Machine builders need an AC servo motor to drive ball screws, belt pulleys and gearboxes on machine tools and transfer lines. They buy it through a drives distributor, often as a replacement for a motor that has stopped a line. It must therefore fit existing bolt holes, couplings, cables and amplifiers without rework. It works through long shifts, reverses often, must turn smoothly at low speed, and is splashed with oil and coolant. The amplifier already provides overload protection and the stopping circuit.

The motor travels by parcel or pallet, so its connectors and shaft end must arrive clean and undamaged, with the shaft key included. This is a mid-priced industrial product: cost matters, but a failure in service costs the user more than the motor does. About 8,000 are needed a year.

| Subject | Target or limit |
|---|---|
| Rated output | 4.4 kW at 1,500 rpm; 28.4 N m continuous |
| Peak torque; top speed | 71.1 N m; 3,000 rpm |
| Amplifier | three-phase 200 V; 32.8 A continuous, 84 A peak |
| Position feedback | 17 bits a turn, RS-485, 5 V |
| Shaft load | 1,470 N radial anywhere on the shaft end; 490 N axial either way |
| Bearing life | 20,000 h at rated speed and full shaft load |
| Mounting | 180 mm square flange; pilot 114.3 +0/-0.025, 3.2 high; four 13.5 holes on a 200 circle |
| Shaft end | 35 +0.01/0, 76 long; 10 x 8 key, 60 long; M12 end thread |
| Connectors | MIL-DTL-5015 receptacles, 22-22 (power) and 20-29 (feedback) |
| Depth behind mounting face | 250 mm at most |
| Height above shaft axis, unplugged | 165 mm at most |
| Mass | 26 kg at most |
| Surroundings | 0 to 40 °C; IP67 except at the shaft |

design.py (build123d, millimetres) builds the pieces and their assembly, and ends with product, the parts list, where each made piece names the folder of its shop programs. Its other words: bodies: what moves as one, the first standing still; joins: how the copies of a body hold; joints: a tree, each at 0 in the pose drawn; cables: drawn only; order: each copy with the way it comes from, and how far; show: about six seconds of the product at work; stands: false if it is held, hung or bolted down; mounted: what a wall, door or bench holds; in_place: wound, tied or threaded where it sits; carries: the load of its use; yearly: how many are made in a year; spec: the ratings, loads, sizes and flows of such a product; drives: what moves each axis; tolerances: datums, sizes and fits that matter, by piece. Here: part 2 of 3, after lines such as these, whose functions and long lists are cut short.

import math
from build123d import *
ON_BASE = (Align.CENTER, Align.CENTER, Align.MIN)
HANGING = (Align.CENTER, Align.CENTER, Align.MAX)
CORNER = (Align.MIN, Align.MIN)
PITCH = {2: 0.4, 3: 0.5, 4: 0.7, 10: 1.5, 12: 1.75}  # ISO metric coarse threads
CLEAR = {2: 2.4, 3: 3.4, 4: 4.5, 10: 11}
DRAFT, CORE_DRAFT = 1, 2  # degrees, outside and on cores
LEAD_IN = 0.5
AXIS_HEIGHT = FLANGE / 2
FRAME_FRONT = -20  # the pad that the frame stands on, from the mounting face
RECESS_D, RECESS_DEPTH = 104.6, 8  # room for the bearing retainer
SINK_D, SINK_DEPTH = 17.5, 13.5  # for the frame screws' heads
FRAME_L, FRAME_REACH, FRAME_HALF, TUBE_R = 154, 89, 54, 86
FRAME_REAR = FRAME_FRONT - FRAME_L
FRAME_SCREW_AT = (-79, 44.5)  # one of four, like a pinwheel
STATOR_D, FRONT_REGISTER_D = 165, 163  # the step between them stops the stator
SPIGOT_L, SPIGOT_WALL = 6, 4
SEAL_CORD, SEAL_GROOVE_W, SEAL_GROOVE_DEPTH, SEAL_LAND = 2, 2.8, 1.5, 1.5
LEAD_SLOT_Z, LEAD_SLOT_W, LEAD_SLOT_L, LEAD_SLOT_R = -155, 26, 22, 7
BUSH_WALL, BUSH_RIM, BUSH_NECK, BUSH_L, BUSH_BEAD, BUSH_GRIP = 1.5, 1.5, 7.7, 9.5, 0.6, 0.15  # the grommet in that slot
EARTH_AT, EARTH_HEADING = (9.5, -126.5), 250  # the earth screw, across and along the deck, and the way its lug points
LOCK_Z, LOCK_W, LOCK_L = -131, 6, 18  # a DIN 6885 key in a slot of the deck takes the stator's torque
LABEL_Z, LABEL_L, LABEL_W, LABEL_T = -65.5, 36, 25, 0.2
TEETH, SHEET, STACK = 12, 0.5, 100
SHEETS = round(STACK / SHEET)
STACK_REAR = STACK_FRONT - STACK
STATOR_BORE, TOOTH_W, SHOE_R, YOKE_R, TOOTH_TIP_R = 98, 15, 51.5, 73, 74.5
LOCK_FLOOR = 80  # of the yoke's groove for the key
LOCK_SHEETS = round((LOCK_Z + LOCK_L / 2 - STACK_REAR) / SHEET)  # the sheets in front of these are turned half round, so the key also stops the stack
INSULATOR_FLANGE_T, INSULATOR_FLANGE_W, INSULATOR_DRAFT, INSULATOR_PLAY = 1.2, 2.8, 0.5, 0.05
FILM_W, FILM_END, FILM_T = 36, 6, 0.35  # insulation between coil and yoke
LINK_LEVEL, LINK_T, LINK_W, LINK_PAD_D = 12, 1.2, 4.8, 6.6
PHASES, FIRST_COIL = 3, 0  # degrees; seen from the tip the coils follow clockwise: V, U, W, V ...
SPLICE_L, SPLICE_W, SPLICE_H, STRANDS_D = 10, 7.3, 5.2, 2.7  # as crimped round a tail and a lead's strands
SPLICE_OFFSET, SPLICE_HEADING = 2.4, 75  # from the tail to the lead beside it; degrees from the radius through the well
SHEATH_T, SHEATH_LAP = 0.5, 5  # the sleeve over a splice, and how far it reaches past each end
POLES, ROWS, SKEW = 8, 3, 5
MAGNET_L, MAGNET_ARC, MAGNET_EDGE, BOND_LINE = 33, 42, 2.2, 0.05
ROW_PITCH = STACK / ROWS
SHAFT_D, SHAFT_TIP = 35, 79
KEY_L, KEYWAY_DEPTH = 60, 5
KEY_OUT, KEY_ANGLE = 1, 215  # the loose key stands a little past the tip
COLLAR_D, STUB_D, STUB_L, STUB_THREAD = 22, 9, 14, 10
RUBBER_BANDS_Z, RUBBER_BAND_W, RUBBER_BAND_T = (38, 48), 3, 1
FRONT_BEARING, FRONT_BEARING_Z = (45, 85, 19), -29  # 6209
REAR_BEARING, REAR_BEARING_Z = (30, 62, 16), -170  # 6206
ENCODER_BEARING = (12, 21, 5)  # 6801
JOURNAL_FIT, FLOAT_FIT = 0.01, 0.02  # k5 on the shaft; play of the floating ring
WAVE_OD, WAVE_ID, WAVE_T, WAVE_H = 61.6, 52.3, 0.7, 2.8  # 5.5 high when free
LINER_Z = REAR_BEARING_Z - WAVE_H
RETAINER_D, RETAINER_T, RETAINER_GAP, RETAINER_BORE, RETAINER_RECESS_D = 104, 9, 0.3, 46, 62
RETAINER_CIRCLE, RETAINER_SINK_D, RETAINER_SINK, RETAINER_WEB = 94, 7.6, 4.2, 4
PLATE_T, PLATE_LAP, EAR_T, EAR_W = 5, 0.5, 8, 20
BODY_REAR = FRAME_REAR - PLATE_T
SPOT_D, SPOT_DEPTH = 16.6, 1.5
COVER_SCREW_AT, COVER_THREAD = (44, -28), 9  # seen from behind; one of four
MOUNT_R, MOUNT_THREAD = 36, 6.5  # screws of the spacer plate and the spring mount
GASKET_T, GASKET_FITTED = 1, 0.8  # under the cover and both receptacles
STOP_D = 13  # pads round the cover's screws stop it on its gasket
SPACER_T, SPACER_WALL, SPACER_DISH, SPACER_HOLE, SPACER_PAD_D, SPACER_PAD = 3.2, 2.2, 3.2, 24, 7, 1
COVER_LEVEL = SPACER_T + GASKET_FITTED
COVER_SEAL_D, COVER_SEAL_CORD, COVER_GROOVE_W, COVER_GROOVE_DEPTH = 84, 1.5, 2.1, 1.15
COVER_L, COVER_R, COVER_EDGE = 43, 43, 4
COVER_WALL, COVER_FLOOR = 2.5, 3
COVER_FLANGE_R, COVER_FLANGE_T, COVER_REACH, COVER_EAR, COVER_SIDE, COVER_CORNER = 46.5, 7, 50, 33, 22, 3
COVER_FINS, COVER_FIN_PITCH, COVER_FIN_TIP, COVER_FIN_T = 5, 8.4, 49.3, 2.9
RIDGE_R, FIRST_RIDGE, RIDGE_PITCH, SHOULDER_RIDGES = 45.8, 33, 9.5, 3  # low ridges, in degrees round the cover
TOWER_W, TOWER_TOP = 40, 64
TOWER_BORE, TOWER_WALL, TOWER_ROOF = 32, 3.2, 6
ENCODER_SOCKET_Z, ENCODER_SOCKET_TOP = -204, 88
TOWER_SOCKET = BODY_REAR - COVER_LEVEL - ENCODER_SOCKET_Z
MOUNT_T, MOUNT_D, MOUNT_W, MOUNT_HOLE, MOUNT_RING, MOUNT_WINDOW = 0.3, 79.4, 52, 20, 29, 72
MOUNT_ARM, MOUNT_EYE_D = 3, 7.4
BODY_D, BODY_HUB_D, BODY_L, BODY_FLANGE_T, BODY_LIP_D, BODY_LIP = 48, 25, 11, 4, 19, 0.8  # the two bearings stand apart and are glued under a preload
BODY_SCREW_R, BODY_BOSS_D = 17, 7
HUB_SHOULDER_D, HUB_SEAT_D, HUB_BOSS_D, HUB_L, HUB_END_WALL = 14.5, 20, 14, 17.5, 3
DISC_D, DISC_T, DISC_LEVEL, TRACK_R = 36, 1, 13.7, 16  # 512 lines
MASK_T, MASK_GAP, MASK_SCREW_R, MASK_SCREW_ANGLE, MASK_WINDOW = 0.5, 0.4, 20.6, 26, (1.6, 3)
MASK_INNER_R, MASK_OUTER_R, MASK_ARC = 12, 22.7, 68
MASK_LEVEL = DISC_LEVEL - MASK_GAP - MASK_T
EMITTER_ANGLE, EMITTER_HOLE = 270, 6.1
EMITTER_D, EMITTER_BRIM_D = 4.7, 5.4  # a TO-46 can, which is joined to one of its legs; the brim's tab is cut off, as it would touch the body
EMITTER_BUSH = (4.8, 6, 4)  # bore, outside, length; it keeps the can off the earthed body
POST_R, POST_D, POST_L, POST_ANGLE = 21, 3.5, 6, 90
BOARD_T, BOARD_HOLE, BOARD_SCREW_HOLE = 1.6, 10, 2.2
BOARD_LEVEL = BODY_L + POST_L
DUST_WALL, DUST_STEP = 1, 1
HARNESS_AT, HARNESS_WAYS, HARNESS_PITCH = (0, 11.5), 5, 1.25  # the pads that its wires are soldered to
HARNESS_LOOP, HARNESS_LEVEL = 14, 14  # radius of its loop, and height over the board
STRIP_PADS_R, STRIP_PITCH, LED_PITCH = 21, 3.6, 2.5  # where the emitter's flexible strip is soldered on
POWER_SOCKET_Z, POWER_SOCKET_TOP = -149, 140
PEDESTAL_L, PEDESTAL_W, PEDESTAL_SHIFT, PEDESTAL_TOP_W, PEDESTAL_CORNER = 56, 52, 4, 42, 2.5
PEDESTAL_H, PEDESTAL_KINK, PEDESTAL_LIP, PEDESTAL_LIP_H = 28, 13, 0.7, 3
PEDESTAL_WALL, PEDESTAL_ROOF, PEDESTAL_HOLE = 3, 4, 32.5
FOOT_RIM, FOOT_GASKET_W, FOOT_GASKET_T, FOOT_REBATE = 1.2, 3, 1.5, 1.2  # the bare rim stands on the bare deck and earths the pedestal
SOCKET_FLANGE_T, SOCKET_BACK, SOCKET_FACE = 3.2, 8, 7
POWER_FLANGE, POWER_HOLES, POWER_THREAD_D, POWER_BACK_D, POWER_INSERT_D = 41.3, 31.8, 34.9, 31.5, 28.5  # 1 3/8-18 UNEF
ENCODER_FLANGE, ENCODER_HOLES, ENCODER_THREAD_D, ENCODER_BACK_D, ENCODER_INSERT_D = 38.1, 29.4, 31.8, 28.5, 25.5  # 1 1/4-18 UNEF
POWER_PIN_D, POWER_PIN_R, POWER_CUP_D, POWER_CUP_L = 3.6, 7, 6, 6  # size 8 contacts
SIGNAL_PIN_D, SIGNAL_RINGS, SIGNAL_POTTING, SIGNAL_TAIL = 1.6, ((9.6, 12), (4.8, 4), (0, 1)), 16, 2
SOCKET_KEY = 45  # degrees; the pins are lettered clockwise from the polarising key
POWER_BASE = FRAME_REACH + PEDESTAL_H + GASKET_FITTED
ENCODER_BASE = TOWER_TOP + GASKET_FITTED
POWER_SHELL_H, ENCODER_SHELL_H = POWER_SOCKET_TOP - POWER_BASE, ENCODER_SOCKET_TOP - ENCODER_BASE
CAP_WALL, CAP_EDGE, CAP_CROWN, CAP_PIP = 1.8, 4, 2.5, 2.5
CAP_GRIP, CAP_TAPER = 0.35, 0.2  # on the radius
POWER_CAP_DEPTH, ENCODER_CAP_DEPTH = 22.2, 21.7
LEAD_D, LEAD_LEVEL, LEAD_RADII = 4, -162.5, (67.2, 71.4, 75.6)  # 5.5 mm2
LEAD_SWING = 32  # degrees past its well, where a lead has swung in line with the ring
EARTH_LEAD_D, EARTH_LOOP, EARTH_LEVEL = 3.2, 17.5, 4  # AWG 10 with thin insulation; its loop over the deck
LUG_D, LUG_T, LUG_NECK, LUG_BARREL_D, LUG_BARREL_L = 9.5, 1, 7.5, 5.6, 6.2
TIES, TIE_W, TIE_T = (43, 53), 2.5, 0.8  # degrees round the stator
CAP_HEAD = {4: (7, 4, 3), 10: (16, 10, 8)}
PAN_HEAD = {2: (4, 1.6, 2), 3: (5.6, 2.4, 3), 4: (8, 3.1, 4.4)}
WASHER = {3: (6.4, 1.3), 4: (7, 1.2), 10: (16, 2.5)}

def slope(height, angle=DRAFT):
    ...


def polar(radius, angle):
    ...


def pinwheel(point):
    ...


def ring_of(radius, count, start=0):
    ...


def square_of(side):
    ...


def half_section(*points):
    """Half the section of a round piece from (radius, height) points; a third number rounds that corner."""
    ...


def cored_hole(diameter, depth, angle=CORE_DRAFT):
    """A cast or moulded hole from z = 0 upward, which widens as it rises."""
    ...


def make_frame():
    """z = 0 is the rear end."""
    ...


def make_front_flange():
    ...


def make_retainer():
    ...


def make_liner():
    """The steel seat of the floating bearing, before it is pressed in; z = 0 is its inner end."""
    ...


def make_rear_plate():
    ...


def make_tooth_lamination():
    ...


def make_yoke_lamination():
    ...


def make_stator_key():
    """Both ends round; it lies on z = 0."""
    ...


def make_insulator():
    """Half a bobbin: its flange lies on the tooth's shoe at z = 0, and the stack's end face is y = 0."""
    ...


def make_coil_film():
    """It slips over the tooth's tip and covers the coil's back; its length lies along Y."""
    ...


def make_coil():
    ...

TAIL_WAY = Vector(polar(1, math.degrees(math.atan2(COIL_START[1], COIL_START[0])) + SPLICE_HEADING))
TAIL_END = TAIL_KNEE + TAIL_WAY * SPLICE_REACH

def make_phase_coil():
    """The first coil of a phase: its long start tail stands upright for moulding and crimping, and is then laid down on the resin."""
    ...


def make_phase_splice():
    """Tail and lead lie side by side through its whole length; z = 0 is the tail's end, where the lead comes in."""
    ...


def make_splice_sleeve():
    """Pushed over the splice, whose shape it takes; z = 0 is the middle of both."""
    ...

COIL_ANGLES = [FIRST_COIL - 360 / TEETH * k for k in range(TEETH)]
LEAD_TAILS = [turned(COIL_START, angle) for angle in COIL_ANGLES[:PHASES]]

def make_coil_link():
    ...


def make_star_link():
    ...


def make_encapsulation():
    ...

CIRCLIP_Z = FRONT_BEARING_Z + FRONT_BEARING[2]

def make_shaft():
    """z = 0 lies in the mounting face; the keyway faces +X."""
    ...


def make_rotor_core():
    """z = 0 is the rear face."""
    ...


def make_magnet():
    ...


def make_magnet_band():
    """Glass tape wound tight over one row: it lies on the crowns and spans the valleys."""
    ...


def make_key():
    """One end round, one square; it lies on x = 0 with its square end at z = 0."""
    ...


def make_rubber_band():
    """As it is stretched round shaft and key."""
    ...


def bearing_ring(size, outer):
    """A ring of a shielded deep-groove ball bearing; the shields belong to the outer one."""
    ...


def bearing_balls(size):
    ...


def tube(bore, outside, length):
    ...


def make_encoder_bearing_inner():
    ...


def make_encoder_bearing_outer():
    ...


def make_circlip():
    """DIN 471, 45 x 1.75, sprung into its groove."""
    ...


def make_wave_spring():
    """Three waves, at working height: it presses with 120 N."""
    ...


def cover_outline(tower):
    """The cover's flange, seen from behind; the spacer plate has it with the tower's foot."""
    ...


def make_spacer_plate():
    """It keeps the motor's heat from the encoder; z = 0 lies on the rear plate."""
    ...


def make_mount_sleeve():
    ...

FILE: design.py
def cover_fin(tip):
    """One fin along +X, from the top of the flange to the cover's back, where its corner is rounded."""
    foot, top, root = COVER_FLANGE_T - 0.5, COVER_L - 0.5, tip - 16
    with BuildPart() as fin:
        with BuildSketch(Plane.XY.offset(foot)):
            with Locations(((root + tip) / 2, 0)):
                SlotOverall(tip - root, COVER_FIN_T)
        extrude(amount=top - foot, taper=0.8)
        with BuildSketch(Plane.XZ) as side:
            Rectangle(tip - 0.2, top, align=CORNER)
            fillet(side.vertices().group_by(Axis.X)[-1].sort_by(Axis.Y)[-1], COVER_CORNER)
            Rectangle(tip + 1, top - COVER_CORNER, align=CORNER)
        extrude(amount=COVER_FIN_T, both=True, mode=Mode.INTERSECT)
    return fin.part


def cover_opening():
    with BuildSketch() as opening:
        Circle(COVER_R - COVER_WALL)
        RectangleRounded(TOWER_W - 2 * TOWER_WALL, TOWER_TOP - TOWER_ROOF, 2, align=(Align.CENTER, Align.MIN))
        fillet([v for v in opening.vertices() if 0 < v.Y < COVER_R], 2)
    return opening.sketch


def cover_room():
    """The inside of cup and tower."""
    with BuildPart() as room:
        extrude(cover_opening(), amount=COVER_L - COVER_FLOOR, taper=1.2)
        fillet(room.faces().sort_by(Axis.Z)[-1].edges(), 1)
    return room.part


def tower_bore():
    depth = TOWER_ROOF + 2
    with BuildPart() as bore:
        with Locations(Location((0, TOWER_TOP - depth, TOWER_SOCKET), (-90, 0, 0))):
            add(cored_hole(TOWER_BORE - 2 * slope(depth, 2 * CORE_DRAFT), depth, 2 * CORE_DRAFT))
    return bore.part


def ridge_angles():
    shoulder = [FIRST_RIDGE + RIDGE_PITCH * k for k in range(SHOULDER_RIDGES)]
    underside = [-FIRST_RIDGE - RIDGE_PITCH * k for k in range(round((180 - 2 * FIRST_RIDGE) / RIDGE_PITCH) + 1)]
    return shoulder + [180 - angle for angle in shoulder] + underside


def cover_body():
    """The cover as it is cast; z = 0 lies on its gasket."""
    back = COVER_R - slope(COVER_L)
    half, narrow = TOWER_W / 2, TOWER_W / 2 - slope(COVER_L)
    fin, ridge = cover_fin(COVER_FIN_TIP), cover_fin(RIDGE_R)
    with BuildPart() as cover:
        extrude(cover_outline(tower=False), amount=COVER_FLANGE_T, taper=DRAFT)
        revolve(half_section((0, 0), (COVER_R, 0), (back, COVER_L, COVER_EDGE), (0, COVER_L)), axis=Axis.Z)
        with BuildSketch(Plane.XZ) as tower:
            Polygon((-half, 0), (half, 0), (narrow, COVER_L), (-narrow, COVER_L), align=None)
            fillet(tower.vertices().group_by(Axis.Y)[-1], 1.5)
        extrude(amount=-TOWER_TOP)
        with Locations(Rot(0, 0, 0), Rot(0, 0, 180)), GridLocations(0, COVER_FIN_PITCH, 1, COVER_FINS):
            add(fin)
        with Locations(*[Rot(0, 0, angle) for angle in ridge_angles()]):
            add(ridge)
        add(cover_room(), mode=Mode.SUBTRACT)
        add(tower_bore(), mode=Mode.SUBTRACT)
        with Locations(*pinwheel(COVER_SCREW_AT)):
            add(cored_hole(CLEAR[4], COVER_FLANGE_T), mode=Mode.SUBTRACT)
    return cover.part


TOWER_SCREWS = [(x, TOWER_SOCKET + z) for x, z in square_of(ENCODER_HOLES)]
TOWER_THREAD = TOWER_ROOF + 2.5  # the holes break through into the tower


def make_encoder_cover():
    with BuildPart() as cover:
        add(cover_body())
        with Locations(*[Location((x, TOWER_TOP, z), (-90, 0, 0)) for x, z in TOWER_SCREWS]):
            Cylinder(3 / 2, TOWER_THREAD, align=HANGING, mode=Mode.SUBTRACT)
    return cover.part


def make_cover_gasket():
    with BuildPart() as gasket:
        with BuildSketch():
            add(cover_outline(tower=True))
            add(cover_opening(), mode=Mode.SUBTRACT)
            with Locations(*pinwheel(COVER_SCREW_AT)):
                Circle(STOP_D / 2 + 0.5, mode=Mode.SUBTRACT)
        extrude(amount=GASKET_T)
    return gasket.part


# ---------------------------------------------------------------- encoder

BODY_SCREWS = ring_of(BODY_SCREW_R, 2)
MOUNT_SCREWS = ring_of(MOUNT_R, 2, 90)
POSTS = ring_of(POST_R, 3, POST_ANGLE)
MASK_SCREWS = [polar(MASK_SCREW_R, EMITTER_ANGLE + side * MASK_SCREW_ANGLE) for side in (1, -1)]
EMITTER_AT = polar(TRACK_R, EMITTER_ANGLE)
DUST_SEAT_D = BODY_D - 2 * DUST_WALL - 0.2


def make_spring_mount():
    """Stiff against turning; its narrow arms and bows give along the shaft and across it."""
    with BuildPart() as mount:
        with BuildSketch() as flat:
            Circle(MOUNT_D / 2)
            Rectangle(MOUNT_W, MOUNT_D, mode=Mode.INTERSECT)
            fillet(flat.vertices(), 3)
            with BuildSketch(mode=Mode.PRIVATE) as windows:
                Circle(MOUNT_WINDOW / 2)
                Rectangle(MOUNT_W - 2 * MOUNT_ARM, MOUNT_WINDOW, mode=Mode.INTERSECT)
                Circle(MOUNT_RING / 2, mode=Mode.SUBTRACT)
                Rectangle(MOUNT_W, 10, mode=Mode.SUBTRACT)
                with Locations(*MOUNT_SCREWS):
                    Circle(MOUNT_EYE_D / 2, mode=Mode.SUBTRACT)
                fillet(windows.vertices(), 1.5)
            add(windows.sketch, mode=Mode.SUBTRACT)
            Circle(MOUNT_HOLE / 2, mode=Mode.SUBTRACT)
            with Locations(*BODY_SCREWS, *MOUNT_SCREWS):
                Circle(CLEAR[3] / 2, mode=Mode.SUBTRACT)
        extrude(amount=MOUNT_T)
    return mount.part


def mask_outline():
    with BuildSketch() as outline:
        with BuildLine():
            inner, outer = (CenterArc((0, 0), radius, EMITTER_ANGLE - MASK_ARC / 2, MASK_ARC) for radius in (MASK_INNER_R, MASK_OUTER_R))
            for end in (0, 1):
                Line(inner @ end, outer @ end)
        make_face()
        fillet(outline.vertices(), 1)
    return outline.sketch


def encoder_body_blank():
    """The body before its holes are drilled; z = 0 lies on the spring mount."""
    under, seat, hub = BODY_L - BODY_FLANGE_T, (ENCODER_BEARING[1] + FLOAT_FIT) / 2, BODY_HUB_D / 2
    with BuildPart() as body:
        revolve(half_section((BODY_LIP_D / 2, 0), (hub - 0.3, 0), (hub, under), (BODY_D / 2, under), (BODY_D / 2 - 0.1, BODY_L - DUST_STEP), (DUST_SEAT_D / 2, BODY_L - DUST_STEP),
                             (DUST_SEAT_D / 2 - 0.03, BODY_L), (seat + 0.3, BODY_L), (seat, BODY_L - 0.3), (seat, BODY_LIP), (BODY_LIP_D / 2, BODY_LIP)), axis=Axis.Z)
        with BuildSketch(Plane.XY.offset(under)):
            with PolarLocations(BODY_SCREW_R - 1.5, 2):
                SlotCenterToCenter(3, BODY_BOSS_D)
            Circle(seat + 1, mode=Mode.SUBTRACT)
        extrude(amount=-under, taper=CORE_DRAFT)
        with BuildSketch(Plane.XY.offset(BODY_L)):
            add(mask_outline())
        extrude(amount=MASK_LEVEL - BODY_L, dir=(0, 0, 1))
    return body.part


def make_encoder_body():
    with BuildPart() as body:
        add(encoder_body_blank())
        for diameter, places in ((3, BODY_SCREWS), (2, POSTS + MASK_SCREWS), (EMITTER_HOLE, [EMITTER_AT])):
            with Locations(*places):
                Hole(diameter / 2)
    return body.part


def make_mask():
    """The fixed mask between emitter and disc; its grating is drawn as one window."""
    with BuildPart() as mask:
        with BuildSketch():
            add(mask_outline())
            with Locations(EMITTER_AT):
                SlotOverall(MASK_WINDOW[1], MASK_WINDOW[0], rotation=90, mode=Mode.SUBTRACT)
            with Locations(*MASK_SCREWS):
                Circle(BOARD_SCREW_HOLE / 2, mode=Mode.SUBTRACT)
        extrude(amount=MASK_T, dir=(0, 0, 1))
    return mask.part


HUB_TO_BODY = SPACER_PAD + MOUNT_T
HUB_JOURNAL = ENCODER_BEARING[0] - FLOAT_FIT
HUB_SHOULDER, HUB_SEAT = HUB_TO_BODY + BODY_L, HUB_TO_BODY + DISC_LEVEL
HUB_BORE_L = HUB_L - HUB_END_WALL


def make_encoder_hub():
    """The encoder's hollow shaft; z = 0 bears on the motor shaft's collar."""
    with BuildPart() as hub:
        revolve(half_section((STUB_D / 2 + LEAD_IN, 0), (HUB_JOURNAL / 2 - 0.3, 0), (HUB_JOURNAL / 2, 0.3), (HUB_JOURNAL / 2, HUB_SHOULDER), (HUB_SHOULDER_D / 2, HUB_SHOULDER),
                             (HUB_SHOULDER_D / 2, HUB_SHOULDER + 1), (HUB_SEAT_D / 2, HUB_SHOULDER + 1), (HUB_SEAT_D / 2, HUB_SEAT), (HUB_BOSS_D / 2, HUB_SEAT),
                             (HUB_BOSS_D / 2, HUB_L - 0.3), (HUB_BOSS_D / 2 - 0.3, HUB_L), (CLEAR[4] / 2, HUB_L), (CLEAR[4] / 2, HUB_BORE_L), (STUB_D / 2, HUB_BORE_L), (STUB_D / 2, LEAD_IN)),
                axis=Axis.Z)
    return hub.part


def make_code_disc():
    return tube(HUB_BOSS_D + 0.1, DISC_D, DISC_T)


def make_emitter_bush():
    return tube(*EMITTER_BUSH)


def make_emitter():
    """A diode in a metal can with a lens; its brim lies on z = 0."""
    can, brim = EMITTER_D / 2, EMITTER_BRIM_D / 2
    with BuildPart() as diode:
        revolve(half_section((0, 0), (brim, 0), (brim, 1), (can, 1), (can, 5.6, 1.8), (0, 5.6)), axis=Axis.Z)
        with GridLocations(LED_PITCH, 0, 2, 1):
            Box(0.5, 0.5, 4, align=HANGING)
    return diode.part


DUST_H = POST_L + DUST_STEP - 0.1


def make_dust_ring():
    inner, lean = BODY_D / 2 - DUST_WALL, slope(DUST_H, 0.5)
    with BuildPart() as ring:
        revolve(half_section((inner, 0), (BODY_D / 2 + lean, 0), (BODY_D / 2, DUST_H), (inner + lean, DUST_H)), axis=Axis.Z)
    return ring.part


def make_board_spacer():
    return tube(BOARD_SCREW_HOLE, POST_D, POST_L)


def make_encoder_board():
    with BuildPart() as board:
        with BuildSketch():
            Circle(BODY_D / 2)
            Circle(BOARD_HOLE / 2, mode=Mode.SUBTRACT)
            with Locations(*POSTS):
                Circle(BOARD_SCREW_HOLE / 2, mode=Mode.SUBTRACT)
        extrude(amount=BOARD_T)
    return board.part


# ---------------------------------------------------------------- pedestal, receptacles and caps

def pedestal_level(z, inset):
    """The pedestal's outline at a height, drawn in by a wall or let out for its lip."""
    share = max(0, (z - PEDESTAL_KINK) / (PEDESTAL_H - PEDESTAL_KINK))
    lean = slope(min(z, PEDESTAL_KINK), CORE_DRAFT) * (1 - share)
    length, width = (side + (PEDESTAL_TOP_W - side) * share - 2 * (inset + lean) for side in (PEDESTAL_L, PEDESTAL_W))
    with BuildSketch(Plane.XY.offset(z)) as level:
        with Locations((PEDESTAL_SHIFT * (1 - share), 0)):
            RectangleRounded(length, width, PEDESTAL_CORNER)
    return level.sketch


def make_pedestal():
    """Its origin lies under the receptacle's axis; +X points to the shaft."""
    roof = PEDESTAL_H - PEDESTAL_ROOF
    with BuildPart() as pedestal:
        loft([pedestal_level(z, 0) for z in (0, PEDESTAL_KINK, PEDESTAL_H)], ruled=True)
        extrude(pedestal_level(0, -PEDESTAL_LIP), amount=PEDESTAL_LIP_H, taper=CORE_DRAFT)
        with BuildPart(mode=Mode.SUBTRACT) as room:
            loft([pedestal_level(z, PEDESTAL_WALL) for z in (0, PEDESTAL_KINK, roof)], ruled=True)
            fillet(room.faces().sort_by(Axis.Z)[-1].edges(), 1)
        extrude(pedestal_level(0, FOOT_RIM - PEDESTAL_LIP), amount=FOOT_REBATE, taper=CORE_DRAFT, mode=Mode.SUBTRACT)
        with Locations((0, 0, roof)):
            add(cored_hole(PEDESTAL_HOLE, PEDESTAL_ROOF, 3), mode=Mode.SUBTRACT)
            with Locations(*square_of(POWER_HOLES)):
                add(cored_hole(CLEAR[3], PEDESTAL_ROOF, 3), mode=Mode.SUBTRACT)
    return pedestal.part


def make_pedestal_gasket():
    inset = FOOT_RIM - PEDESTAL_LIP + 0.2
    with BuildPart() as gasket:
        extrude(pedestal_level(0, inset), amount=FOOT_GASKET_T)
        extrude(pedestal_level(0, inset + FOOT_GASKET_W), amount=FOOT_GASKET_T, mode=Mode.SUBTRACT)
    return gasket.part


def bush_level(z, out):
    """The outline of the leads' slot at a height, let out or drawn in."""
    with BuildSketch(Plane.XY.offset(z)) as level:
        RectangleRounded(LEAD_SLOT_L + 2 * out, LEAD_SLOT_W + 2 * out, LEAD_SLOT_R + out)
    return level.sketch


def make_lead_grommet():
    """Its rim lies on the deck at z = 0, and its bead springs out inside the frame."""
    with BuildPart() as grommet:
        extrude(bush_level(0, BUSH_RIM), amount=BUSH_WALL)
        extrude(bush_level(0, BUSH_GRIP), amount=-BUSH_NECK)
        loft([bush_level(-BUSH_NECK, BUSH_BEAD), bush_level(-BUSH_L, -BUSH_BEAD)], ruled=True)
        extrude(bush_level(BUSH_WALL, -BUSH_WALL), amount=-BUSH_WALL - BUSH_L, mode=Mode.SUBTRACT)
    return grommet.part


def socket_gasket(side, holes, opening):
    with BuildPart() as gasket:
        with BuildSketch():
            RectangleRounded(side, side, 3)
            Circle(opening / 2, mode=Mode.SUBTRACT)
            with Locations(*square_of(holes)):
                Circle(3.2 / 2, mode=Mode.SUBTRACT)
        extrude(amount=GASKET_T)
    return gasket.part


def make_power_gasket():
    return socket_gasket(PEDESTAL_TOP_W - 0.5, POWER_HOLES, PEDESTAL_HOLE)


def make_encoder_gasket():
    return socket_gasket(TOWER_W - 1, ENCODER_HOLES, TOWER_BORE)


def socket_shell(side, holes, thread, back, insert, height):
    """z = 0 is the underside of the flange; the coupling thread is drawn plain."""
    with BuildPart() as shell:
        with BuildSketch():
            RectangleRounded(side, side, 3)
            with Locations(*square_of(holes)):
                Circle(3.2 / 2, mode=Mode.SUBTRACT)
        extrude(amount=SOCKET_FLANGE_T)
        revolve(half_section((0, -SOCKET_BACK), (back / 2, -SOCKET_BACK), (back / 2, 1), (thread / 2, 1), (thread / 2, height - 1), (thread / 2 - 1, height), (0, height)), axis=Axis.Z)
        Hole(insert / 2)
        with Locations(Rot(0, 0, SOCKET_KEY) * Pos(insert / 2, 0, SOCKET_FACE)):
            Box(2.4, 2.4, height - SOCKET_FACE - 1, align=ON_BASE)  # polarising key
    return shell.part


def socket_insert(diameter, back, pin, places):
    with BuildPart() as insert:
        with BuildSketch(Plane.XY.offset(-back)):
            Circle(diameter / 2)
            with Locations(*places):
                Circle(pin / 2, mode=Mode.SUBTRACT)
        extrude(amount=back + SOCKET_FACE)
    return insert.part


def lettered(radius, count):
    return [polar(radius, SOCKET_KEY - 360 * (k + 0.5) / count) for k in range(count)]


POWER_PINS = dict(zip("ABCD", lettered(POWER_PIN_R, 4)))
SIGNAL_PINS = dict(zip("ABCDEFGHJKLMNPRST", [place for ring in SIGNAL_RINGS for place in lettered(*ring)]))


def make_power_shell():
    return socket_shell(POWER_FLANGE, POWER_HOLES, POWER_THREAD_D, POWER_BACK_D, POWER_INSERT_D, POWER_SHELL_H)


def make_encoder_shell():
    return socket_shell(ENCODER_FLANGE, ENCODER_HOLES, ENCODER_THREAD_D, ENCODER_BACK_D, ENCODER_INSERT_D, ENCODER_SHELL_H)


def make_power_insert():
    return socket_insert(POWER_INSERT_D, SOCKET_BACK, POWER_PIN_D, POWER_PINS.values())


def make_encoder_insert():
    return socket_insert(ENCODER_INSERT_D, SIGNAL_POTTING, SIGNAL_PIN_D, SIGNAL_PINS.values())


def make_power_pin():
    r, cup, end = POWER_PIN_D / 2, POWER_CUP_D / 2, -SOCKET_BACK - POWER_CUP_L
    with BuildPart() as pin:
        revolve(half_section((0, POWER_SHELL_H - 2), (r, POWER_SHELL_H - 2, r - 0.2), (r, -SOCKET_BACK), (cup, -SOCKET_BACK), (cup, end), (cup - 0.8, end),
                             (cup - 0.8, -SOCKET_BACK - 1), (0, -SOCKET_BACK - 1)), axis=Axis.Z)
    return pin.part


def make_signal_pin():
    with BuildPart() as pin:
        with Locations((0, 0, -SIGNAL_POTTING - SIGNAL_TAIL)):
            Cylinder(SIGNAL_PIN_D / 2, SIGNAL_POTTING + SIGNAL_TAIL + ENCODER_SHELL_H - 3, align=ON_BASE)
    return pin.part


def shipping_cap(thread, depth):
    """A soft domed cap that grips the coupling thread; z = 0 is its mouth."""
    mouth = thread / 2 - CAP_GRIP
    with BuildPart() as cap:
        with BuildSketch(Plane.XZ):
            for out, mode in ((CAP_WALL, Mode.ADD), (0, Mode.SUBTRACT)):
                rim, top = (mouth - CAP_TAPER + out, depth - CAP_CROWN / 2 + out), depth + CAP_CROWN / 2 + out
                with BuildSketch(mode=Mode.PRIVATE) as dome:
                    with BuildLine():
                        Polyline((0, top), (0, 0), (mouth + out, 0), rim)
                        TangentArc((0, top), rim, tangent=(1, 0))
                    make_face()
                    fillet(dome.vertices().sort_by_distance(rim)[0], CAP_EDGE - CAP_WALL + out)
                add(dome.sketch, mode=mode)
            crown = depth + CAP_CROWN / 2 + CAP_WALL
            Polygon((0, crown - 0.3), (CAP_PIP, crown - 0.3), (0.8, crown + 0.6), (0, crown + 0.6), align=None)
        revolve(axis=Axis.Z)
    return cap.part


def make_power_cap():
    return shipping_cap(POWER_THREAD_D, POWER_CAP_DEPTH)


def make_encoder_cap():
    return shipping_cap(ENCODER_THREAD_D, ENCODER_CAP_DEPTH)


def make_label():
    with BuildPart() as label:
        with BuildSketch():
            RectangleRounded(LABEL_L, LABEL_W, 1)
        extrude(amount=LABEL_T)
    return label.part


def make_earth_lug():
    """A bare ring terminal; the wire leaves along +X."""
    with BuildPart() as lug:
        with BuildSketch():
            Circle(LUG_D / 2)
            Rectangle(LUG_NECK + 0.6, 0.85 * LUG_BARREL_D, align=(Align.MIN, Align.CENTER))
            Circle(4.3 / 2, mode=Mode.SUBTRACT)
        extrude(amount=LUG_T)
        with BuildSketch(Plane.YZ.offset(LUG_NECK)):
            with Locations((0, LUG_BARREL_D / 2 + 0.05)):
                Circle(LUG_BARREL_D / 2)
                Circle(3.4 / 2, mode=Mode.SUBTRACT)
        extrude(amount=LUG_BARREL_L)
    return lug.part


def make_cable_tie():
    """Drawn tight round the three leads."""
    span = LEAD_RADII[-1] - LEAD_RADII[0] + LEAD_D
    with BuildPart() as tie:
        with BuildSketch(Plane.XZ):
            SlotOverall(span + 2 * TIE_T, LEAD_D + 2 * TIE_T)
            with Locations((span / 2 + 1.8, 0)):
                Rectangle(3.2, 4)
            SlotOverall(span, LEAD_D, mode=Mode.SUBTRACT)
        extrude(amount=TIE_W / 2, both=True)
    return tie.part


# ---------------------------------------------------------------- fasteners and seals

def screw_shank(size, length):
    lead = 0.06 * size
    return [(0, -length), (size / 2 - lead, -length), (size / 2, lead - length), (size / 2, 0)]


def cap_screw(size, length):
    head, height, key = CAP_HEAD[size]
    with BuildPart() as screw:
        revolve(half_section(*screw_shank(size, length), (head / 2, 0), (head / 2, height, 0.1 * size), (0, height)), axis=Axis.Z)
        with BuildSketch(Plane.XY.offset(height)):
            RegularPolygon(key / 2, 6, major_radius=False)
        extrude(amount=-0.55 * height, mode=Mode.SUBTRACT)
    return screw.part


def pan_screw(size, length):
    head, height, recess = PAN_HEAD[size]
    with BuildPart() as screw:
        revolve(half_section(*screw_shank(size, length), (head / 2, 0), (head / 2, height, 0.55 * height), (0, height)), axis=Axis.Z)
        for turn in (0, 90):
            with BuildSketch(Plane.XY.offset(height)):
                Rectangle(recess, 0.22 * recess, rotation=turn)
            extrude(amount=-0.55 * height, mode=Mode.SUBTRACT)
    return screw.part


def make_bonded_seal():
    """A steel ring whose rubber lip closes round the screw; both are drawn as one."""
    return tube(3.1, *WASHER[3])


def spring_washer(size):
    """DIN 7980, pressed flat."""
    outside, thickness = WASHER[size]
    with BuildPart() as washer:
        add(tube(size + 0.15, outside, thickness))
        with Locations(Location((outside / 2, 0, thickness / 2), (30, 0, 0))):
            Box(outside / 2, 0.12 * thickness + 0.1, 4 * thickness, mode=Mode.SUBTRACT)
    return washer.part


def o_ring(bore, cord):
    with BuildPart() as ring:
        Torus((bore + cord) / 2, cord / 2)
    return ring.part


# ---------------------------------------------------------------- places

MOTOR = Location(Plane(origin=(0, 0, AXIS_HEIGHT), x_dir=(0, 1, 0), z_dir=(1, 0, 0)))
BEHIND = MOTOR * Pos(0, 0, BODY_REAR) * Rot(0, 180, 0)
ROTOR = MOTOR * Rot(0, 0, KEY_ANGLE)
WINDING = MOTOR * Pos(0, 0, STACK_REAR)
COVER = BEHIND * Pos(0, 0, COVER_LEVEL)
ENCODER = COVER * Pos(0, 0, HUB_TO_BODY)
BOARD_TOP = ENCODER * Pos(0, 0, BOARD_LEVEL + BOARD_T)
POWER_SOCKET = Pos(POWER_SOCKET_Z, 0, AXIS_HEIGHT + POWER_BASE)
ENCODER_SOCKET = Pos(ENCODER_SOCKET_Z, 0, AXIS_HEIGHT + ENCODER_BASE)
DECK = Pos(POWER_SOCKET_Z, 0, AXIS_HEIGHT + FRAME_REACH)
EARTH = Pos(EARTH_AT[1], EARTH_AT[0], AXIS_HEIGHT + FRAME_REACH) * Rot(0, 0, EARTH_HEADING)
FLIP = Rot(180, 0, 0)
GASKET_SUNK = Pos(0, 0, -(GASKET_T + GASKET_FITTED) / 2)
FRONT_SEAL_D, REAR_SEAL_D = FRONT_REGISTER_D - 2 * SEAL_GROOVE_DEPTH, STATOR_D - 2 * SEAL_GROOVE_DEPTH
SEAL_MIDDLE = SEAL_LAND + SEAL_GROOVE_W / 2
RETAINER_Z = RETAINER_GAP - RECESS_DEPTH
INSULATOR_PLACES = [Location(Plane(origin=(SHOE_R, 0, z), x_dir=(0, way, 0), z_dir=(1, 0, 0))) for z, way in ((STACK, 1), (0, -1))]
FILM_PLACE = Location(Plane(origin=(YOKE_R - INSULATOR_PLAY - FILM_T, 0, STACK / 2), x_dir=(0, 1, 0), z_dir=(1, 0, 0)))
SPLICES = [WINDING * Rot(0, 0, angle) * Location(Plane(origin=TAIL_END, x_dir=Vector(0, 0, 1).cross(TAIL_WAY), z_dir=TAIL_WAY)) for angle in COIL_ANGLES[:PHASES]]
MAGNET_ROWS = [ROTOR * Pos(0, 0, STACK_REAR + ROW_PITCH * (k + 0.5) - MAGNET_L / 2) * Rot(0, 0, SKEW * (k - 1)) for k in range(ROWS)]
FRAME_WASHERS = ([MOTOR * Pos(x, y, -SINK_DEPTH) for x, y in pinwheel(FRAME_SCREW_AT)]
                 + [MOTOR * Pos(x, y, FRAME_REAR - EAR_T + SPOT_DEPTH) * FLIP for x, y in pinwheel(FRAME_SCREW_AT)])
M4_WASHERS = [COVER * Pos(x, y, COVER_FLANGE_T) for x, y in pinwheel(COVER_SCREW_AT)] + [EARTH * Pos(0, 0, LUG_T)]
M3_WASHERS = [socket * Pos(x, y, SOCKET_FLANGE_T) for socket, holes in ((POWER_SOCKET, POWER_HOLES), (ENCODER_SOCKET, ENCODER_HOLES)) for x, y in square_of(holes)]
ON_WASHER = {size: Pos(0, 0, thickness) for size, (_, thickness) in WASHER.items()}

if __name__ == "__main__":
    tooth_sheet, yoke_sheet, insulator, coil, link = make_tooth_lamination(), make_yoke_lamination(), make_insulator(), make_coil(), make_coil_link()
    phase_coil, splice, splice_sleeve = make_phase_coil(), make_phase_splice(), make_splice_sleeve()
    magnet, band, rubber_band, tie = make_magnet(), make_magnet_band(), make_rubber_band(), make_cable_tie()
    small_inner, small_outer, spacer, sleeve = make_encoder_bearing_inner(), make_encoder_bearing_outer(), make_board_spacer(), make_mount_sleeve()
    power_pin, signal_pin, film, seal = make_power_pin(), make_signal_pin(), make_coil_film(), make_bonded_seal()
    m10x30, m4x20, m4x12 = cap_screw(10, 30), cap_screw(4, 20), cap_screw(4, 12)
    m3x40, m3x10, m3x6, m2x10, m2x6 = pan_screw(3, 40), pan_screw(3, 10), pan_screw(3, 6), pan_screw(2, 10), pan_screw(2, 6)

    washer = {size: spring_washer(size) for size in (4, 10)}
    small_bearings = [ENCODER * Pos(0, 0, z) for z in (BODY_LIP, BODY_L - ENCODER_BEARING[2])]
    assembly = Compound(children=[
        MOTOR * Pos(0, 0, FRAME_REAR) * make_frame(),  # Frame-1
        MOTOR * make_front_flange(),  # Front flange-1
        MOTOR * Pos(0, 0, RETAINER_Z) * make_retainer(),  # Bearing retainer-1
        MOTOR * Pos(0, 0, FRAME_REAR) * make_rear_plate(),  # Rear plate-1
        MOTOR * Pos(0, 0, LINER_Z) * make_liner(),  # Bearing liner-1
        MOTOR * Pos(0, 0, FRAME_FRONT - SEAL_MIDDLE) * o_ring(FRONT_SEAL_D, SEAL_CORD),  # Front O-ring-1
        MOTOR * Pos(0, 0, FRAME_REAR + SEAL_MIDDLE) * o_ring(REAR_SEAL_D, SEAL_CORD),  # Rear O-ring-1
        *[WINDING * Pos(0, 0, SHEET * k) * tooth_sheet for k in range(SHEETS)],  # Stator tooth lamination
        *[WINDING * Pos(0, 0, SHEET * k) * Rot(0, 0, 0 if k < LOCK_SHEETS else 180) * yoke_sheet for k in range(SHEETS)],  # Stator yoke lamination
        *[WINDING * Rot(0, 0, angle) * end * insulator for end in INSULATOR_PLACES for angle in COIL_ANGLES],  # Tooth insulator
        *[WINDING * Rot(0, 0, angle) * phase_coil for angle in COIL_ANGLES[:PHASES]],  # Stator phase coil
        *[WINDING * Rot(0, 0, angle) * coil for angle in COIL_ANGLES[PHASES:]],  # Stator coil
        *[WINDING * Rot(0, 0, angle) * FILM_PLACE * film for angle in COIL_ANGLES],  # Coil film
        *[WINDING * Rot(0, 0, angle) * Pos(0, 0, -LINK_LEVEL - LINK_T) * link for angle in COIL_ANGLES[:-3]],  # Coil link
        WINDING * Rot(0, 0, COIL_ANGLES[-3]) * Pos(0, 0, -LINK_LEVEL - LINK_T) * make_star_link(),  # Star link-1
        WINDING * make_encapsulation(),  # Stator encapsulation-1
        *[place * splice for place in SPLICES],  # Phase splice
        *[place * Pos(0, 0, -SPLICE_L / 2) * splice_sleeve for place in SPLICES],  # Splice sleeve
        Pos(LOCK_Z, 0, AXIS_HEIGHT + LOCK_FLOOR) * make_stator_key(),  # Stator key-1
        Pos(LEAD_SLOT_Z, 0, AXIS_HEIGHT + FRAME_REACH) * make_lead_grommet(),  # Lead grommet-1
        *[MOTOR * Rot(0, 0, angle) * Pos(LEAD_RADII[1], 0, LEAD_LEVEL) * tie for angle in TIES],  # Cable tie
        ROTOR * make_shaft(),  # Shaft-1
        ROTOR * Pos(0, 0, STACK_REAR) * make_rotor_core(),  # Rotor core-1
        *[row * Rot(0, 0, 360 / POLES * k) * magnet for row in MAGNET_ROWS for k in range(POLES)],  # Rotor magnet
        *[row * band for row in MAGNET_ROWS],  # Magnet band
        ROTOR * Pos(SHAFT_D / 2 - KEYWAY_DEPTH, 0, SHAFT_TIP + KEY_OUT) * make_key(),  # Key-1
        *[ROTOR * Pos(0, 0, z) * rubber_band for z in RUBBER_BANDS_Z],  # Rubber band
        MOTOR * Pos(0, 0, FRONT_BEARING_Z) * bearing_ring(FRONT_BEARING, outer=True),  # Front bearing outer ring-1
        MOTOR * Pos(0, 0, FRONT_BEARING_Z) * bearing_ring(FRONT_BEARING, outer=False),  # Front bearing inner ring-1
        MOTOR * Pos(0, 0, FRONT_BEARING_Z) * bearing_balls(FRONT_BEARING),  # Front bearing balls-1
        MOTOR * Pos(0, 0, REAR_BEARING_Z) * bearing_ring(REAR_BEARING, outer=True),  # Rear bearing outer ring-1
        MOTOR * Pos(0, 0, REAR_BEARING_Z) * bearing_ring(REAR_BEARING, outer=False),  # Rear bearing inner ring-1
        MOTOR * Pos(0, 0, REAR_BEARING_Z) * bearing_balls(REAR_BEARING),  # Rear bearing balls-1
        ROTOR * Pos(0, 0, CIRCLIP_Z) * make_circlip(),  # Circlip-1
        MOTOR * Pos(0, 0, REAR_BEARING_Z - WAVE_H) * make_wave_spring(),  # Wave spring washer-1
        BEHIND * make_spacer_plate(),  # Spacer plate-1
        BEHIND * Pos(0, 0, COVER_GROOVE_DEPTH - COVER_SEAL_CORD / 2) * o_ring(COVER_SEAL_D, COVER_SEAL_CORD),  # Spacer O-ring-1
        *[BEHIND * Pos(x, y) * sleeve for x, y in MOUNT_SCREWS],  # Mount sleeve
        COVER * GASKET_SUNK * make_cover_gasket(),  # Cover gasket-1
        COVER * make_encoder_cover(),  # Encoder cover-1
        ENCODER * Pos(0, 0, -MOUNT_T) * make_spring_mount(),  # Spring mount-1
        ENCODER * make_encoder_body(),  # Encoder body-1
        COVER * make_encoder_hub(),  # Encoder hub-1
        *[place * small_outer for place in small_bearings],  # Encoder bearing outer ring
        *[place * small_inner for place in small_bearings],  # Encoder bearing inner ring
        ENCODER * Pos(0, 0, DISC_LEVEL) * make_code_disc(),  # Encoder code disc-1
        ENCODER * Pos(0, 0, MASK_LEVEL) * make_mask(),  # Encoder mask-1
        ENCODER * Pos(*EMITTER_AT, BODY_L - BODY_FLANGE_T) * make_emitter_bush(),  # Emitter bush-1
        ENCODER * Pos(*EMITTER_AT, BODY_L - BODY_FLANGE_T - 1) * make_emitter(),  # Emitter-1
        ENCODER * Pos(0, 0, BODY_L - DUST_STEP) * make_dust_ring(),  # Dust ring-1
        *[ENCODER * Pos(x, y, BODY_L) * spacer for x, y in POSTS],  # Board spacer
        ENCODER * Pos(0, 0, BOARD_LEVEL) * make_encoder_board(),  # Encoder board-1
        DECK * make_pedestal(),  # Pedestal-1
        DECK * Pos(0, 0, (FOOT_REBATE - FOOT_GASKET_T) / 2) * make_pedestal_gasket(),  # Pedestal gasket-1
        POWER_SOCKET * GASKET_SUNK * make_power_gasket(),  # Power receptacle gasket-1
        POWER_SOCKET * make_power_shell(),  # Power receptacle shell-1
        POWER_SOCKET * make_power_insert(),  # Power receptacle insert-1
        *[POWER_SOCKET * Pos(x, y) * power_pin for x, y in POWER_PINS.values()],  # Power receptacle pin
        POWER_SOCKET * Pos(0, 0, SOCKET_FLANGE_T) * make_power_cap(),  # Power cap-1
        ENCODER_SOCKET * GASKET_SUNK * make_encoder_gasket(),  # Encoder receptacle gasket-1
        ENCODER_SOCKET * make_encoder_shell(),  # Encoder receptacle shell-1
        ENCODER_SOCKET * make_encoder_insert(),  # Encoder receptacle insert-1
        *[ENCODER_SOCKET * Pos(x, y) * signal_pin for x, y in SIGNAL_PINS.values()],  # Encoder receptacle pin
        ENCODER_SOCKET * Pos(0, 0, SOCKET_FLANGE_T) * make_encoder_cap(),  # Encoder cap-1
        EARTH * make_earth_lug(),  # Earth ring terminal-1
        Pos(LABEL_Z, 0, AXIS_HEIGHT + FRAME_REACH) * make_label(),  # Rating label-1
        *[place * washer[10] for place in FRAME_WASHERS],  # Spring washer M10
        *[place * washer[4] for place in M4_WASHERS],  # Spring washer M4
        *[place * seal for place in M3_WASHERS],  # Bonded seal M3
        *[place * ON_WASHER[10] * m10x30 for place in FRAME_WASHERS],  # Frame screw
        *[MOTOR * Pos(x, y, RETAINER_Z + RETAINER_T - RETAINER_SINK) * m4x12 for x, y in ring_of(RETAINER_CIRCLE / 2, 4, 45)],  # Retainer screw, thread lock
        COVER * Pos(0, 0, HUB_L) * m4x12,  # Hub screw, thread lock-1
        *[place * ON_WASHER[4] * m4x20 for place in M4_WASHERS[:4]],  # Cover screw
        M4_WASHERS[4] * ON_WASHER[4] * pan_screw(4, 8),  # Earth screw-1
        *[place * ON_WASHER[3] * m3x40 for place in M3_WASHERS[:4]],  # Pedestal screw, thread lock
        *[place * ON_WASHER[3] * m3x10 for place in M3_WASHERS[4:]],  # Receptacle screw, thread lock
        *[COVER * Pos(x, y, SPACER_PAD) * m3x10 for x, y in ring_of(MOUNT_R, 2)],  # Spacer plate screw, thread lock
        *[ENCODER * Pos(x, y) * m3x10 for x, y in MOUNT_SCREWS],  # Mount screw, thread lock
        *[ENCODER * Pos(x, y, -MOUNT_T) * FLIP * m3x6 for x, y in BODY_SCREWS],  # Encoder body screw, thread lock
        *[BOARD_TOP * Pos(x, y) * m2x10 for x, y in POSTS],  # Board screw, thread lock
        *[ENCODER * Pos(x, y, MASK_LEVEL + MASK_T) * m2x6 for x, y in MASK_SCREWS],  # Mask screw, thread lock
    ])


# ---------------------------------------------------------------- product

def copies(name, count):
    return [f"{name}-{k + 1}" for k in range(count)]


def one_by_one(names, way, travel):
    return [{"put": [name], "from": way, "travel": travel} for name in names]


def put(names, way, travel):
    return {"put": [names] if isinstance(names, str) else names, "from": way, "travel": travel}


def made(folder, material, finish, **more):
    return {"folder": folder, "material": material, "finish": finish, **more}


def bought(name, material, finish, grams, **more):
    return {"bought": name, "material": material, "finish": finish, "grams": grams, **more}


def outward(angle):
    """The way from the axis toward an angle round the motor."""
    return [0, *polar(1, angle)]


def way_point(frame, point, heading):
    return ["stator", list((frame * Pos(*point)).position), list(((frame * Pos(*heading)).position - frame.position).normalized())]


def round_stator(radius, angle, z):
    """A point of a lead that runs round behind the winding toward the deck."""
    return way_point(MOTOR, (*polar(radius, angle), z), (*polar(1, angle + 90), 0))


def solder_cup(pin):
    return way_point(POWER_SOCKET, (*POWER_PINS[pin], 1 - SOCKET_BACK - POWER_CUP_L), (0, 0, 1))


def phase_lead(coil, colour, pin, rise):
    """From a splice out of its sleeve, round the back of the winding, up through the grommet and into a solder cup."""
    first = [way_point(SPLICES[coil], (SPLICE_OFFSET, 0, z), (0, 0, 1)) for z in (0, SHEATH_LAP)]
    wells = [math.degrees(math.atan2(y, x)) for x, y in LEAD_TAILS[coil::-1]]
    run = [round_stator(radius, well + LEAD_SWING, LEAD_LEVEL) for radius, well in zip(LEAD_RADII, wells)] + [round_stator(LEAD_RADII[coil], TIES[-1] + 2, LEAD_LEVEL)]
    return {"d": LEAD_D, "finish": colour, "through": [*first, *run, way_point(MOTOR, *rise), solder_cup(pin)]}


def earth_lead():
    """It circles the phase leads inside the pedestal, so that it is long enough to be soldered above it."""
    first = way_point(EARTH, (LUG_NECK + LUG_BARREL_L, 0, LUG_BARREL_D / 2), (1, 0, 0))
    loop = [way_point(DECK, (*polar(EARTH_LOOP, angle), EARTH_LEVEL), (*polar(1, angle - 90 - inward), 0)) for angle, inward in ((290, 0), (235, 0), (180, 9))]
    return {"d": EARTH_LEAD_D, "finish": "green rubber", "through": [first, *loop, way_point(DECK, (-6.6, 8.8, 5.8), (1, -0.1, 0.4)), solder_cup("D")]}


def signal_wire(way, colour, pin):
    """From its pad on the board to a pin of the encoder receptacle, in a loop that lets the cover be held aside."""
    x = HARNESS_AT[0] + HARNESS_PITCH * (way - (HARNESS_WAYS - 1) / 2)
    along, across = SIGNAL_PINS[pin]
    loop = [way_point(BOARD_TOP, (u - HARNESS_LOOP, v, HARNESS_LEVEL), (*polar(1, angle - 90), 0)) for angle in (0, 270, 180) for u, v in [polar(HARNESS_LOOP + x, angle)]]
    return {"d": 1, "finish": colour, "through": [
        way_point(BOARD_TOP, (x, HARNESS_AT[1], 0), (0, 0, 1)), *loop, way_point(BOARD_TOP, (-HARNESS_LOOP - x, 22 + x, 9 + (across - along) / 4), (1, 1, -0.4)),
        way_point(ENCODER_SOCKET, (along, across, -SIGNAL_POTTING - SIGNAL_TAIL), (0, 0, 1))]}


def emitter_lead(side):
    """One track of the flexible strip: from a leg of the emitter round the dust ring to the board."""
    x, outside = side * STRIP_PITCH / 2, -BODY_D / 2 - 2.5
    return {"d": 0.5, "finish": "#b8641e plastic", "through": [
        way_point(ENCODER, (side * LED_PITCH / 2, EMITTER_AT[1], BODY_L - BODY_FLANGE_T - 4), (0, -1, 0)), way_point(ENCODER, (x, outside, BODY_L - 3), (0, 0, 1)),
        way_point(BOARD_TOP, (x, outside, 0), (0, 0, 1)), way_point(BOARD_TOP, (x, (outside - STRIP_PADS_R) / 2, 3), (0, 1, 0)), way_point(BOARD_TOP, (x, -STRIP_PADS_R, 0), (0, 0, -1))]}


FRONT, BACK, ABOVE = [1, 0, 0], [-1, 0, 0], [0, 0, 1]
TOOTH_SHEETS, YOKE_SHEETS = copies("Stator tooth lamination", SHEETS), copies("Stator yoke lamination", SHEETS)
INSULATORS, LINKS = copies("Tooth insulator", 2 * TEETH), copies("Coil link", TEETH - 3)
COILS = copies("Stator phase coil", PHASES) + copies("Stator coil", TEETH - PHASES)
PHASE_SPLICES, SPLICE_SLEEVES = copies("Phase splice", PHASES), copies("Splice sleeve", PHASES)
FILMS, MAGNETS, BANDS = copies("Coil film", TEETH), copies("Rotor magnet", POLES * ROWS), copies("Magnet band", ROWS)
FRAME_SCREWS, FRAME_SCREW_WASHERS, SOCKET_WASHERS = copies("Frame screw", 8), copies("Spring washer M10", 8), copies("Bonded seal M3", 8)
BIG_BEARINGS = {end: [f"{end} bearing {part}-1" for part in ("outer ring", "inner ring", "balls")] for end in ("Front", "Rear")}
FRONT_BEARING_NAME = "deep groove ball bearing 6209 ZZ, 45 x 85 x 19, 33 kN"
REAR_BEARING_NAME = "deep groove ball bearing 6206 ZZ, 30 x 62 x 16, 19.5 kN"
POWER_SOCKET_NAME = "box receptacle connector MS3102A22-22P, 4 pins, 46 A, 500 V"
ENCODER_SOCKET_NAME = "box receptacle connector MS3102A20-29P, 17 pins, 13 A, potted"
BLACK_PAINT, DIE_CAST, LAMINATION = "#1c1d1f paint", "aluminium A380", "electrical steel M400-50A"
RATED_TORQUE, PEAK_TORQUE, TOP_RPM = 28.4, 71.1, 3000
SPIGOT_LANDS = (SEAL_LAND / 2, (SEAL_LAND + SEAL_GROOVE_W + SPIGOT_L - LEAD_IN) / 2)  # on both sides of the O-ring

product = {
    "name": "AC servo motor 4.4 kW",
    "yearly": 8000,
    "pieces": {
        "Frame": made("frame", "aluminium 6063-T6", BLACK_PAINT),
        "Front flange": made("front_flange", "aluminium A356", BLACK_PAINT),
        "Bearing retainer": made("bearing_retainer", DIE_CAST, "aluminium"),
        "Rear plate": made("rear_plate", DIE_CAST, BLACK_PAINT),
        "Bearing liner": made("bearing_liner", "steel C45", "ground steel"),
        "Stator tooth lamination": made("tooth_lamination", LAMINATION, "steel"),
        "Stator yoke lamination": made("yoke_lamination", LAMINATION, "steel"),
        "Tooth insulator": made("tooth_insulator", "PPS-GF40", "black plastic"),
        "Stator coil": made("stator_coil", "copper", "copper"),
        "Stator phase coil": made("phase_coil", "copper", "copper", set=True),
        "Coil film": made("coil_film", "PET", "white plastic"),
        "Coil link": made("coil_link", "copper", "copper"),
        "Star link": made("star_link", "copper", "copper"),
        "Stator encapsulation": made("encapsulation", "bakelite", "#e4e0d4 plastic"),
        "Shaft": made("shaft", "steel C45", "ground steel"),
        "Rotor core": made("rotor_core", "structural steel S355", "steel"),
        "Spacer plate": made("spacer_plate", "PBT-GF30", "black plastic"),
        "Encoder cover": made("encoder_cover", DIE_CAST, BLACK_PAINT),
        "Spring mount": made("spring_mount", "stainless spring steel 301", "stainless steel", flexible=True),
        "Encoder body": made("encoder_body", DIE_CAST, "aluminium"),
        "Encoder hub": made("encoder_hub", "brass C360", "brass"),
        "Encoder mask": made("encoder_mask", "brass C260", "brass"),
        "Dust ring": made("dust_ring", "PBT-GF30", "black plastic"),
        "Encoder board": made("encoder_board", "FR4", "green"),
        "Pedestal": made("pedestal", DIE_CAST, BLACK_PAINT),
        "Lead grommet": made("lead_grommet", "silicone", "black rubber"),
        "Cover gasket": made("cover_gasket", "rubber NBR", "black rubber"),
        "Pedestal gasket": made("pedestal_gasket", "rubber NBR", "black rubber"),
        "Power receptacle gasket": made("power_gasket", "rubber NBR", "black rubber"),
        "Encoder receptacle gasket": made("encoder_gasket", "rubber NBR", "black rubber"),
        "Power cap": made("power_cap", "TPE", "#0c0c0e plastic"),
        "Encoder cap": made("encoder_cap", "TPE", "#0c0c0e plastic"),
        "Rating label": made("rating_label", "PET", "white plastic"),
        "Rotor magnet": bought("sintered neodymium arc magnet N42UH, 32 x 33 x 5.5, crowned, 180 C", "neodymium", "nickel", 36),
        "Magnet band": bought("glass fibre banding tape 0.3 x 33, epoxy prepreg, class F", "glass fibre in epoxy", "#b5a474 plastic", 5.5),
        "Key": bought("parallel key DIN6885 AB 10 x 8 x 60, steel C45", "steel C45", "#8d8f8c steel", 37),
        "Stator key": bought("parallel key DIN6885 A 6 x 6 x 18, steel C45", "steel C45", "steel", 4.6),
        "Rubber band": bought("rubber band 3 x 1, 50 flat", "rubber NR", "#cf8f3a rubber", 0.4),
        "Front bearing outer ring": bought(FRONT_BEARING_NAME, "bearing steel", "ground steel", 190),
        "Front bearing inner ring": bought(FRONT_BEARING_NAME, "bearing steel", "ground steel", 135),
        "Front bearing balls": bought(FRONT_BEARING_NAME, "bearing steel", "steel", 85),
        "Rear bearing outer ring": bought(REAR_BEARING_NAME, "bearing steel", "ground steel", 95),
        "Rear bearing inner ring": bought(REAR_BEARING_NAME, "bearing steel", "ground steel", 62),
        "Rear bearing balls": bought(REAR_BEARING_NAME, "bearing steel", "steel", 42),
        "Encoder bearing outer ring": {"bought": "BEARING 6801"},
        "Encoder bearing inner ring": {"bought": "BEARING 6801"},
        "Circlip": bought("shaft circlip DIN 471 45 x 1.75, groove 42.5 x 1.85", "spring steel", "blackened spring steel", 7.219, flexible=True),
        "Wave spring washer": bought("wave spring washer for bearing 6206, 61.6 x 52.3 x 0.7, 120 N", "spring steel", "bright steel", 4.6),
        "Front O-ring": {"bought": f"ORING {FRONT_SEAL_D:g}x{SEAL_CORD}", "material": "rubber NBR"},
        "Rear O-ring": {"bought": f"ORING {REAR_SEAL_D:g}x{SEAL_CORD}", "material": "rubber NBR"},
        "Spacer O-ring": {"bought": f"ORING {COVER_SEAL_D}x{COVER_SEAL_CORD}", "material": "rubber NBR"},
        "Cable tie": bought("heat-stabilised nylon cable tie 2.5 x 0.8, 150 C", "nylon", "#d9cf9a plastic", 0.2, flexible=True),
        "Encoder code disc": bought("encoder code disc 36 x 14 x 1, chrome on glass, 512 lines, index and U, V, W tracks for 8 poles", "glass", "chrome", 2.2),
        "Emitter": bought("infrared LED in TO-46 metal can with glass lens, 850 nm, 20 mA, collimated, 125 C", "steel", "nickel", 0.4),
        "Emitter bush": bought("insulating bush 4.8 x 6 x 4, cut from glass fibre tube, class F", "glass fibre in epoxy", "#b5a474 plastic", 0.1),
        "Board spacer": bought("round spacer M2 x 6, bore 2.2, outside 3.5, brass", "brass", "brass", 0.3),
        "Mount sleeve": bought("round spacer M3 x 5, bore 3.2, outside 6, brass", "brass", "brass", 0.9),
        "Power receptacle shell": bought(POWER_SOCKET_NAME, "aluminium", BLACK_PAINT, 28),
        "Power receptacle insert": bought(POWER_SOCKET_NAME, "phenolic", "black plastic", 14),
        "Power receptacle pin": bought(POWER_SOCKET_NAME, "brass", "silver", 3.2),
        "Encoder receptacle shell": bought(ENCODER_SOCKET_NAME, "aluminium", "#34352c paint", 25),
        "Encoder receptacle insert": bought(ENCODER_SOCKET_NAME, "phenolic", "#e9e4d2 plastic", 16),
        "Encoder receptacle pin": bought(ENCODER_SOCKET_NAME, "brass", "silver", 0.6),
        "Earth ring terminal": bought("bare crimp ring terminal M4, 4-6 mm2", "copper, tinned", "tin", 1.3),
        "Phase splice": bought("bare parallel crimp splice 6.6-10.5 mm2, seamless tube 4.5 x 6.9 x 10", "copper, tinned", "tin", 1.9),
        "Splice sleeve": bought("insulating sleeving 6.5 x 0.5, 20 long, varnished glass fibre braid, 4 kV, class F, 155 C", "glass fibre braid", "#e8e2cf plastic", 0.3),
        "Spring washer M10": bought("spring lock washer M10, DIN 7980, square section, 10.2 x 16 x 2.5", "spring steel", "#3a3b3a steel", 2),
        "Spring washer M4": bought("spring lock washer M4, DIN 7980, square section, 4.1 x 7 x 1.2", "spring steel", "blackened steel", 0.2),
        "Bonded seal M3": bought("bonded seal washer 3.1 x 6.4 x 1.3, nitrile lip, yellow zinc", "zinc steel", "brass", 0.2),
        "Frame screw": {"bought": "ISO4762 M10x30", "finish": "#3a3b3a steel"},
        "Retainer screw, thread lock": {"bought": "ISO4762 M4x12", "finish": "blackened steel"},
        "Hub screw, thread lock": {"bought": "ISO4762 M4x12", "finish": "blackened steel"},
        "Cover screw": {"bought": "ISO4762 M4x20", "finish": "blackened steel"},
        "Earth screw": {"bought": "ISO7045 M4x8"},
        "Pedestal screw, thread lock": bought("pan head screw DIN 7985 M3 x 40, cross recess, yellow zinc", "zinc steel", "brass", 2.6,
                                              threads=[{"male": True, "d": 3, "pitch": PITCH[3], "from": [0, 0, 0], "to": [0, 0, -40]}]),
        "Receptacle screw, thread lock": {"bought": "ISO7045 M3x10", "finish": "brass"},
        "Spacer plate screw, thread lock": {"bought": "ISO7045 M3x10"},
        "Mount screw, thread lock": {"bought": "ISO7045 M3x10"},
        "Encoder body screw, thread lock": {"bought": "ISO7045 M3x6"},
        "Board screw, thread lock": {"bought": "ISO7045 M2x10", "finish": "brass"},
        "Mask screw, thread lock": {"bought": "ISO7045 M2x6", "finish": "brass"},
    },
    "bodies": {
        "stator": ["Frame-1"],
        "rotor": ["Shaft-1", "Rotor core-1", *MAGNETS, *BANDS, "Key-1", *copies("Rubber band", 2), "Circlip-1", *BIG_BEARINGS["Front"][1:], *BIG_BEARINGS["Rear"][1:],
                  "Encoder hub-1", "Hub screw, thread lock-1", "Encoder code disc-1", *copies("Encoder bearing inner ring", 2)],
    },
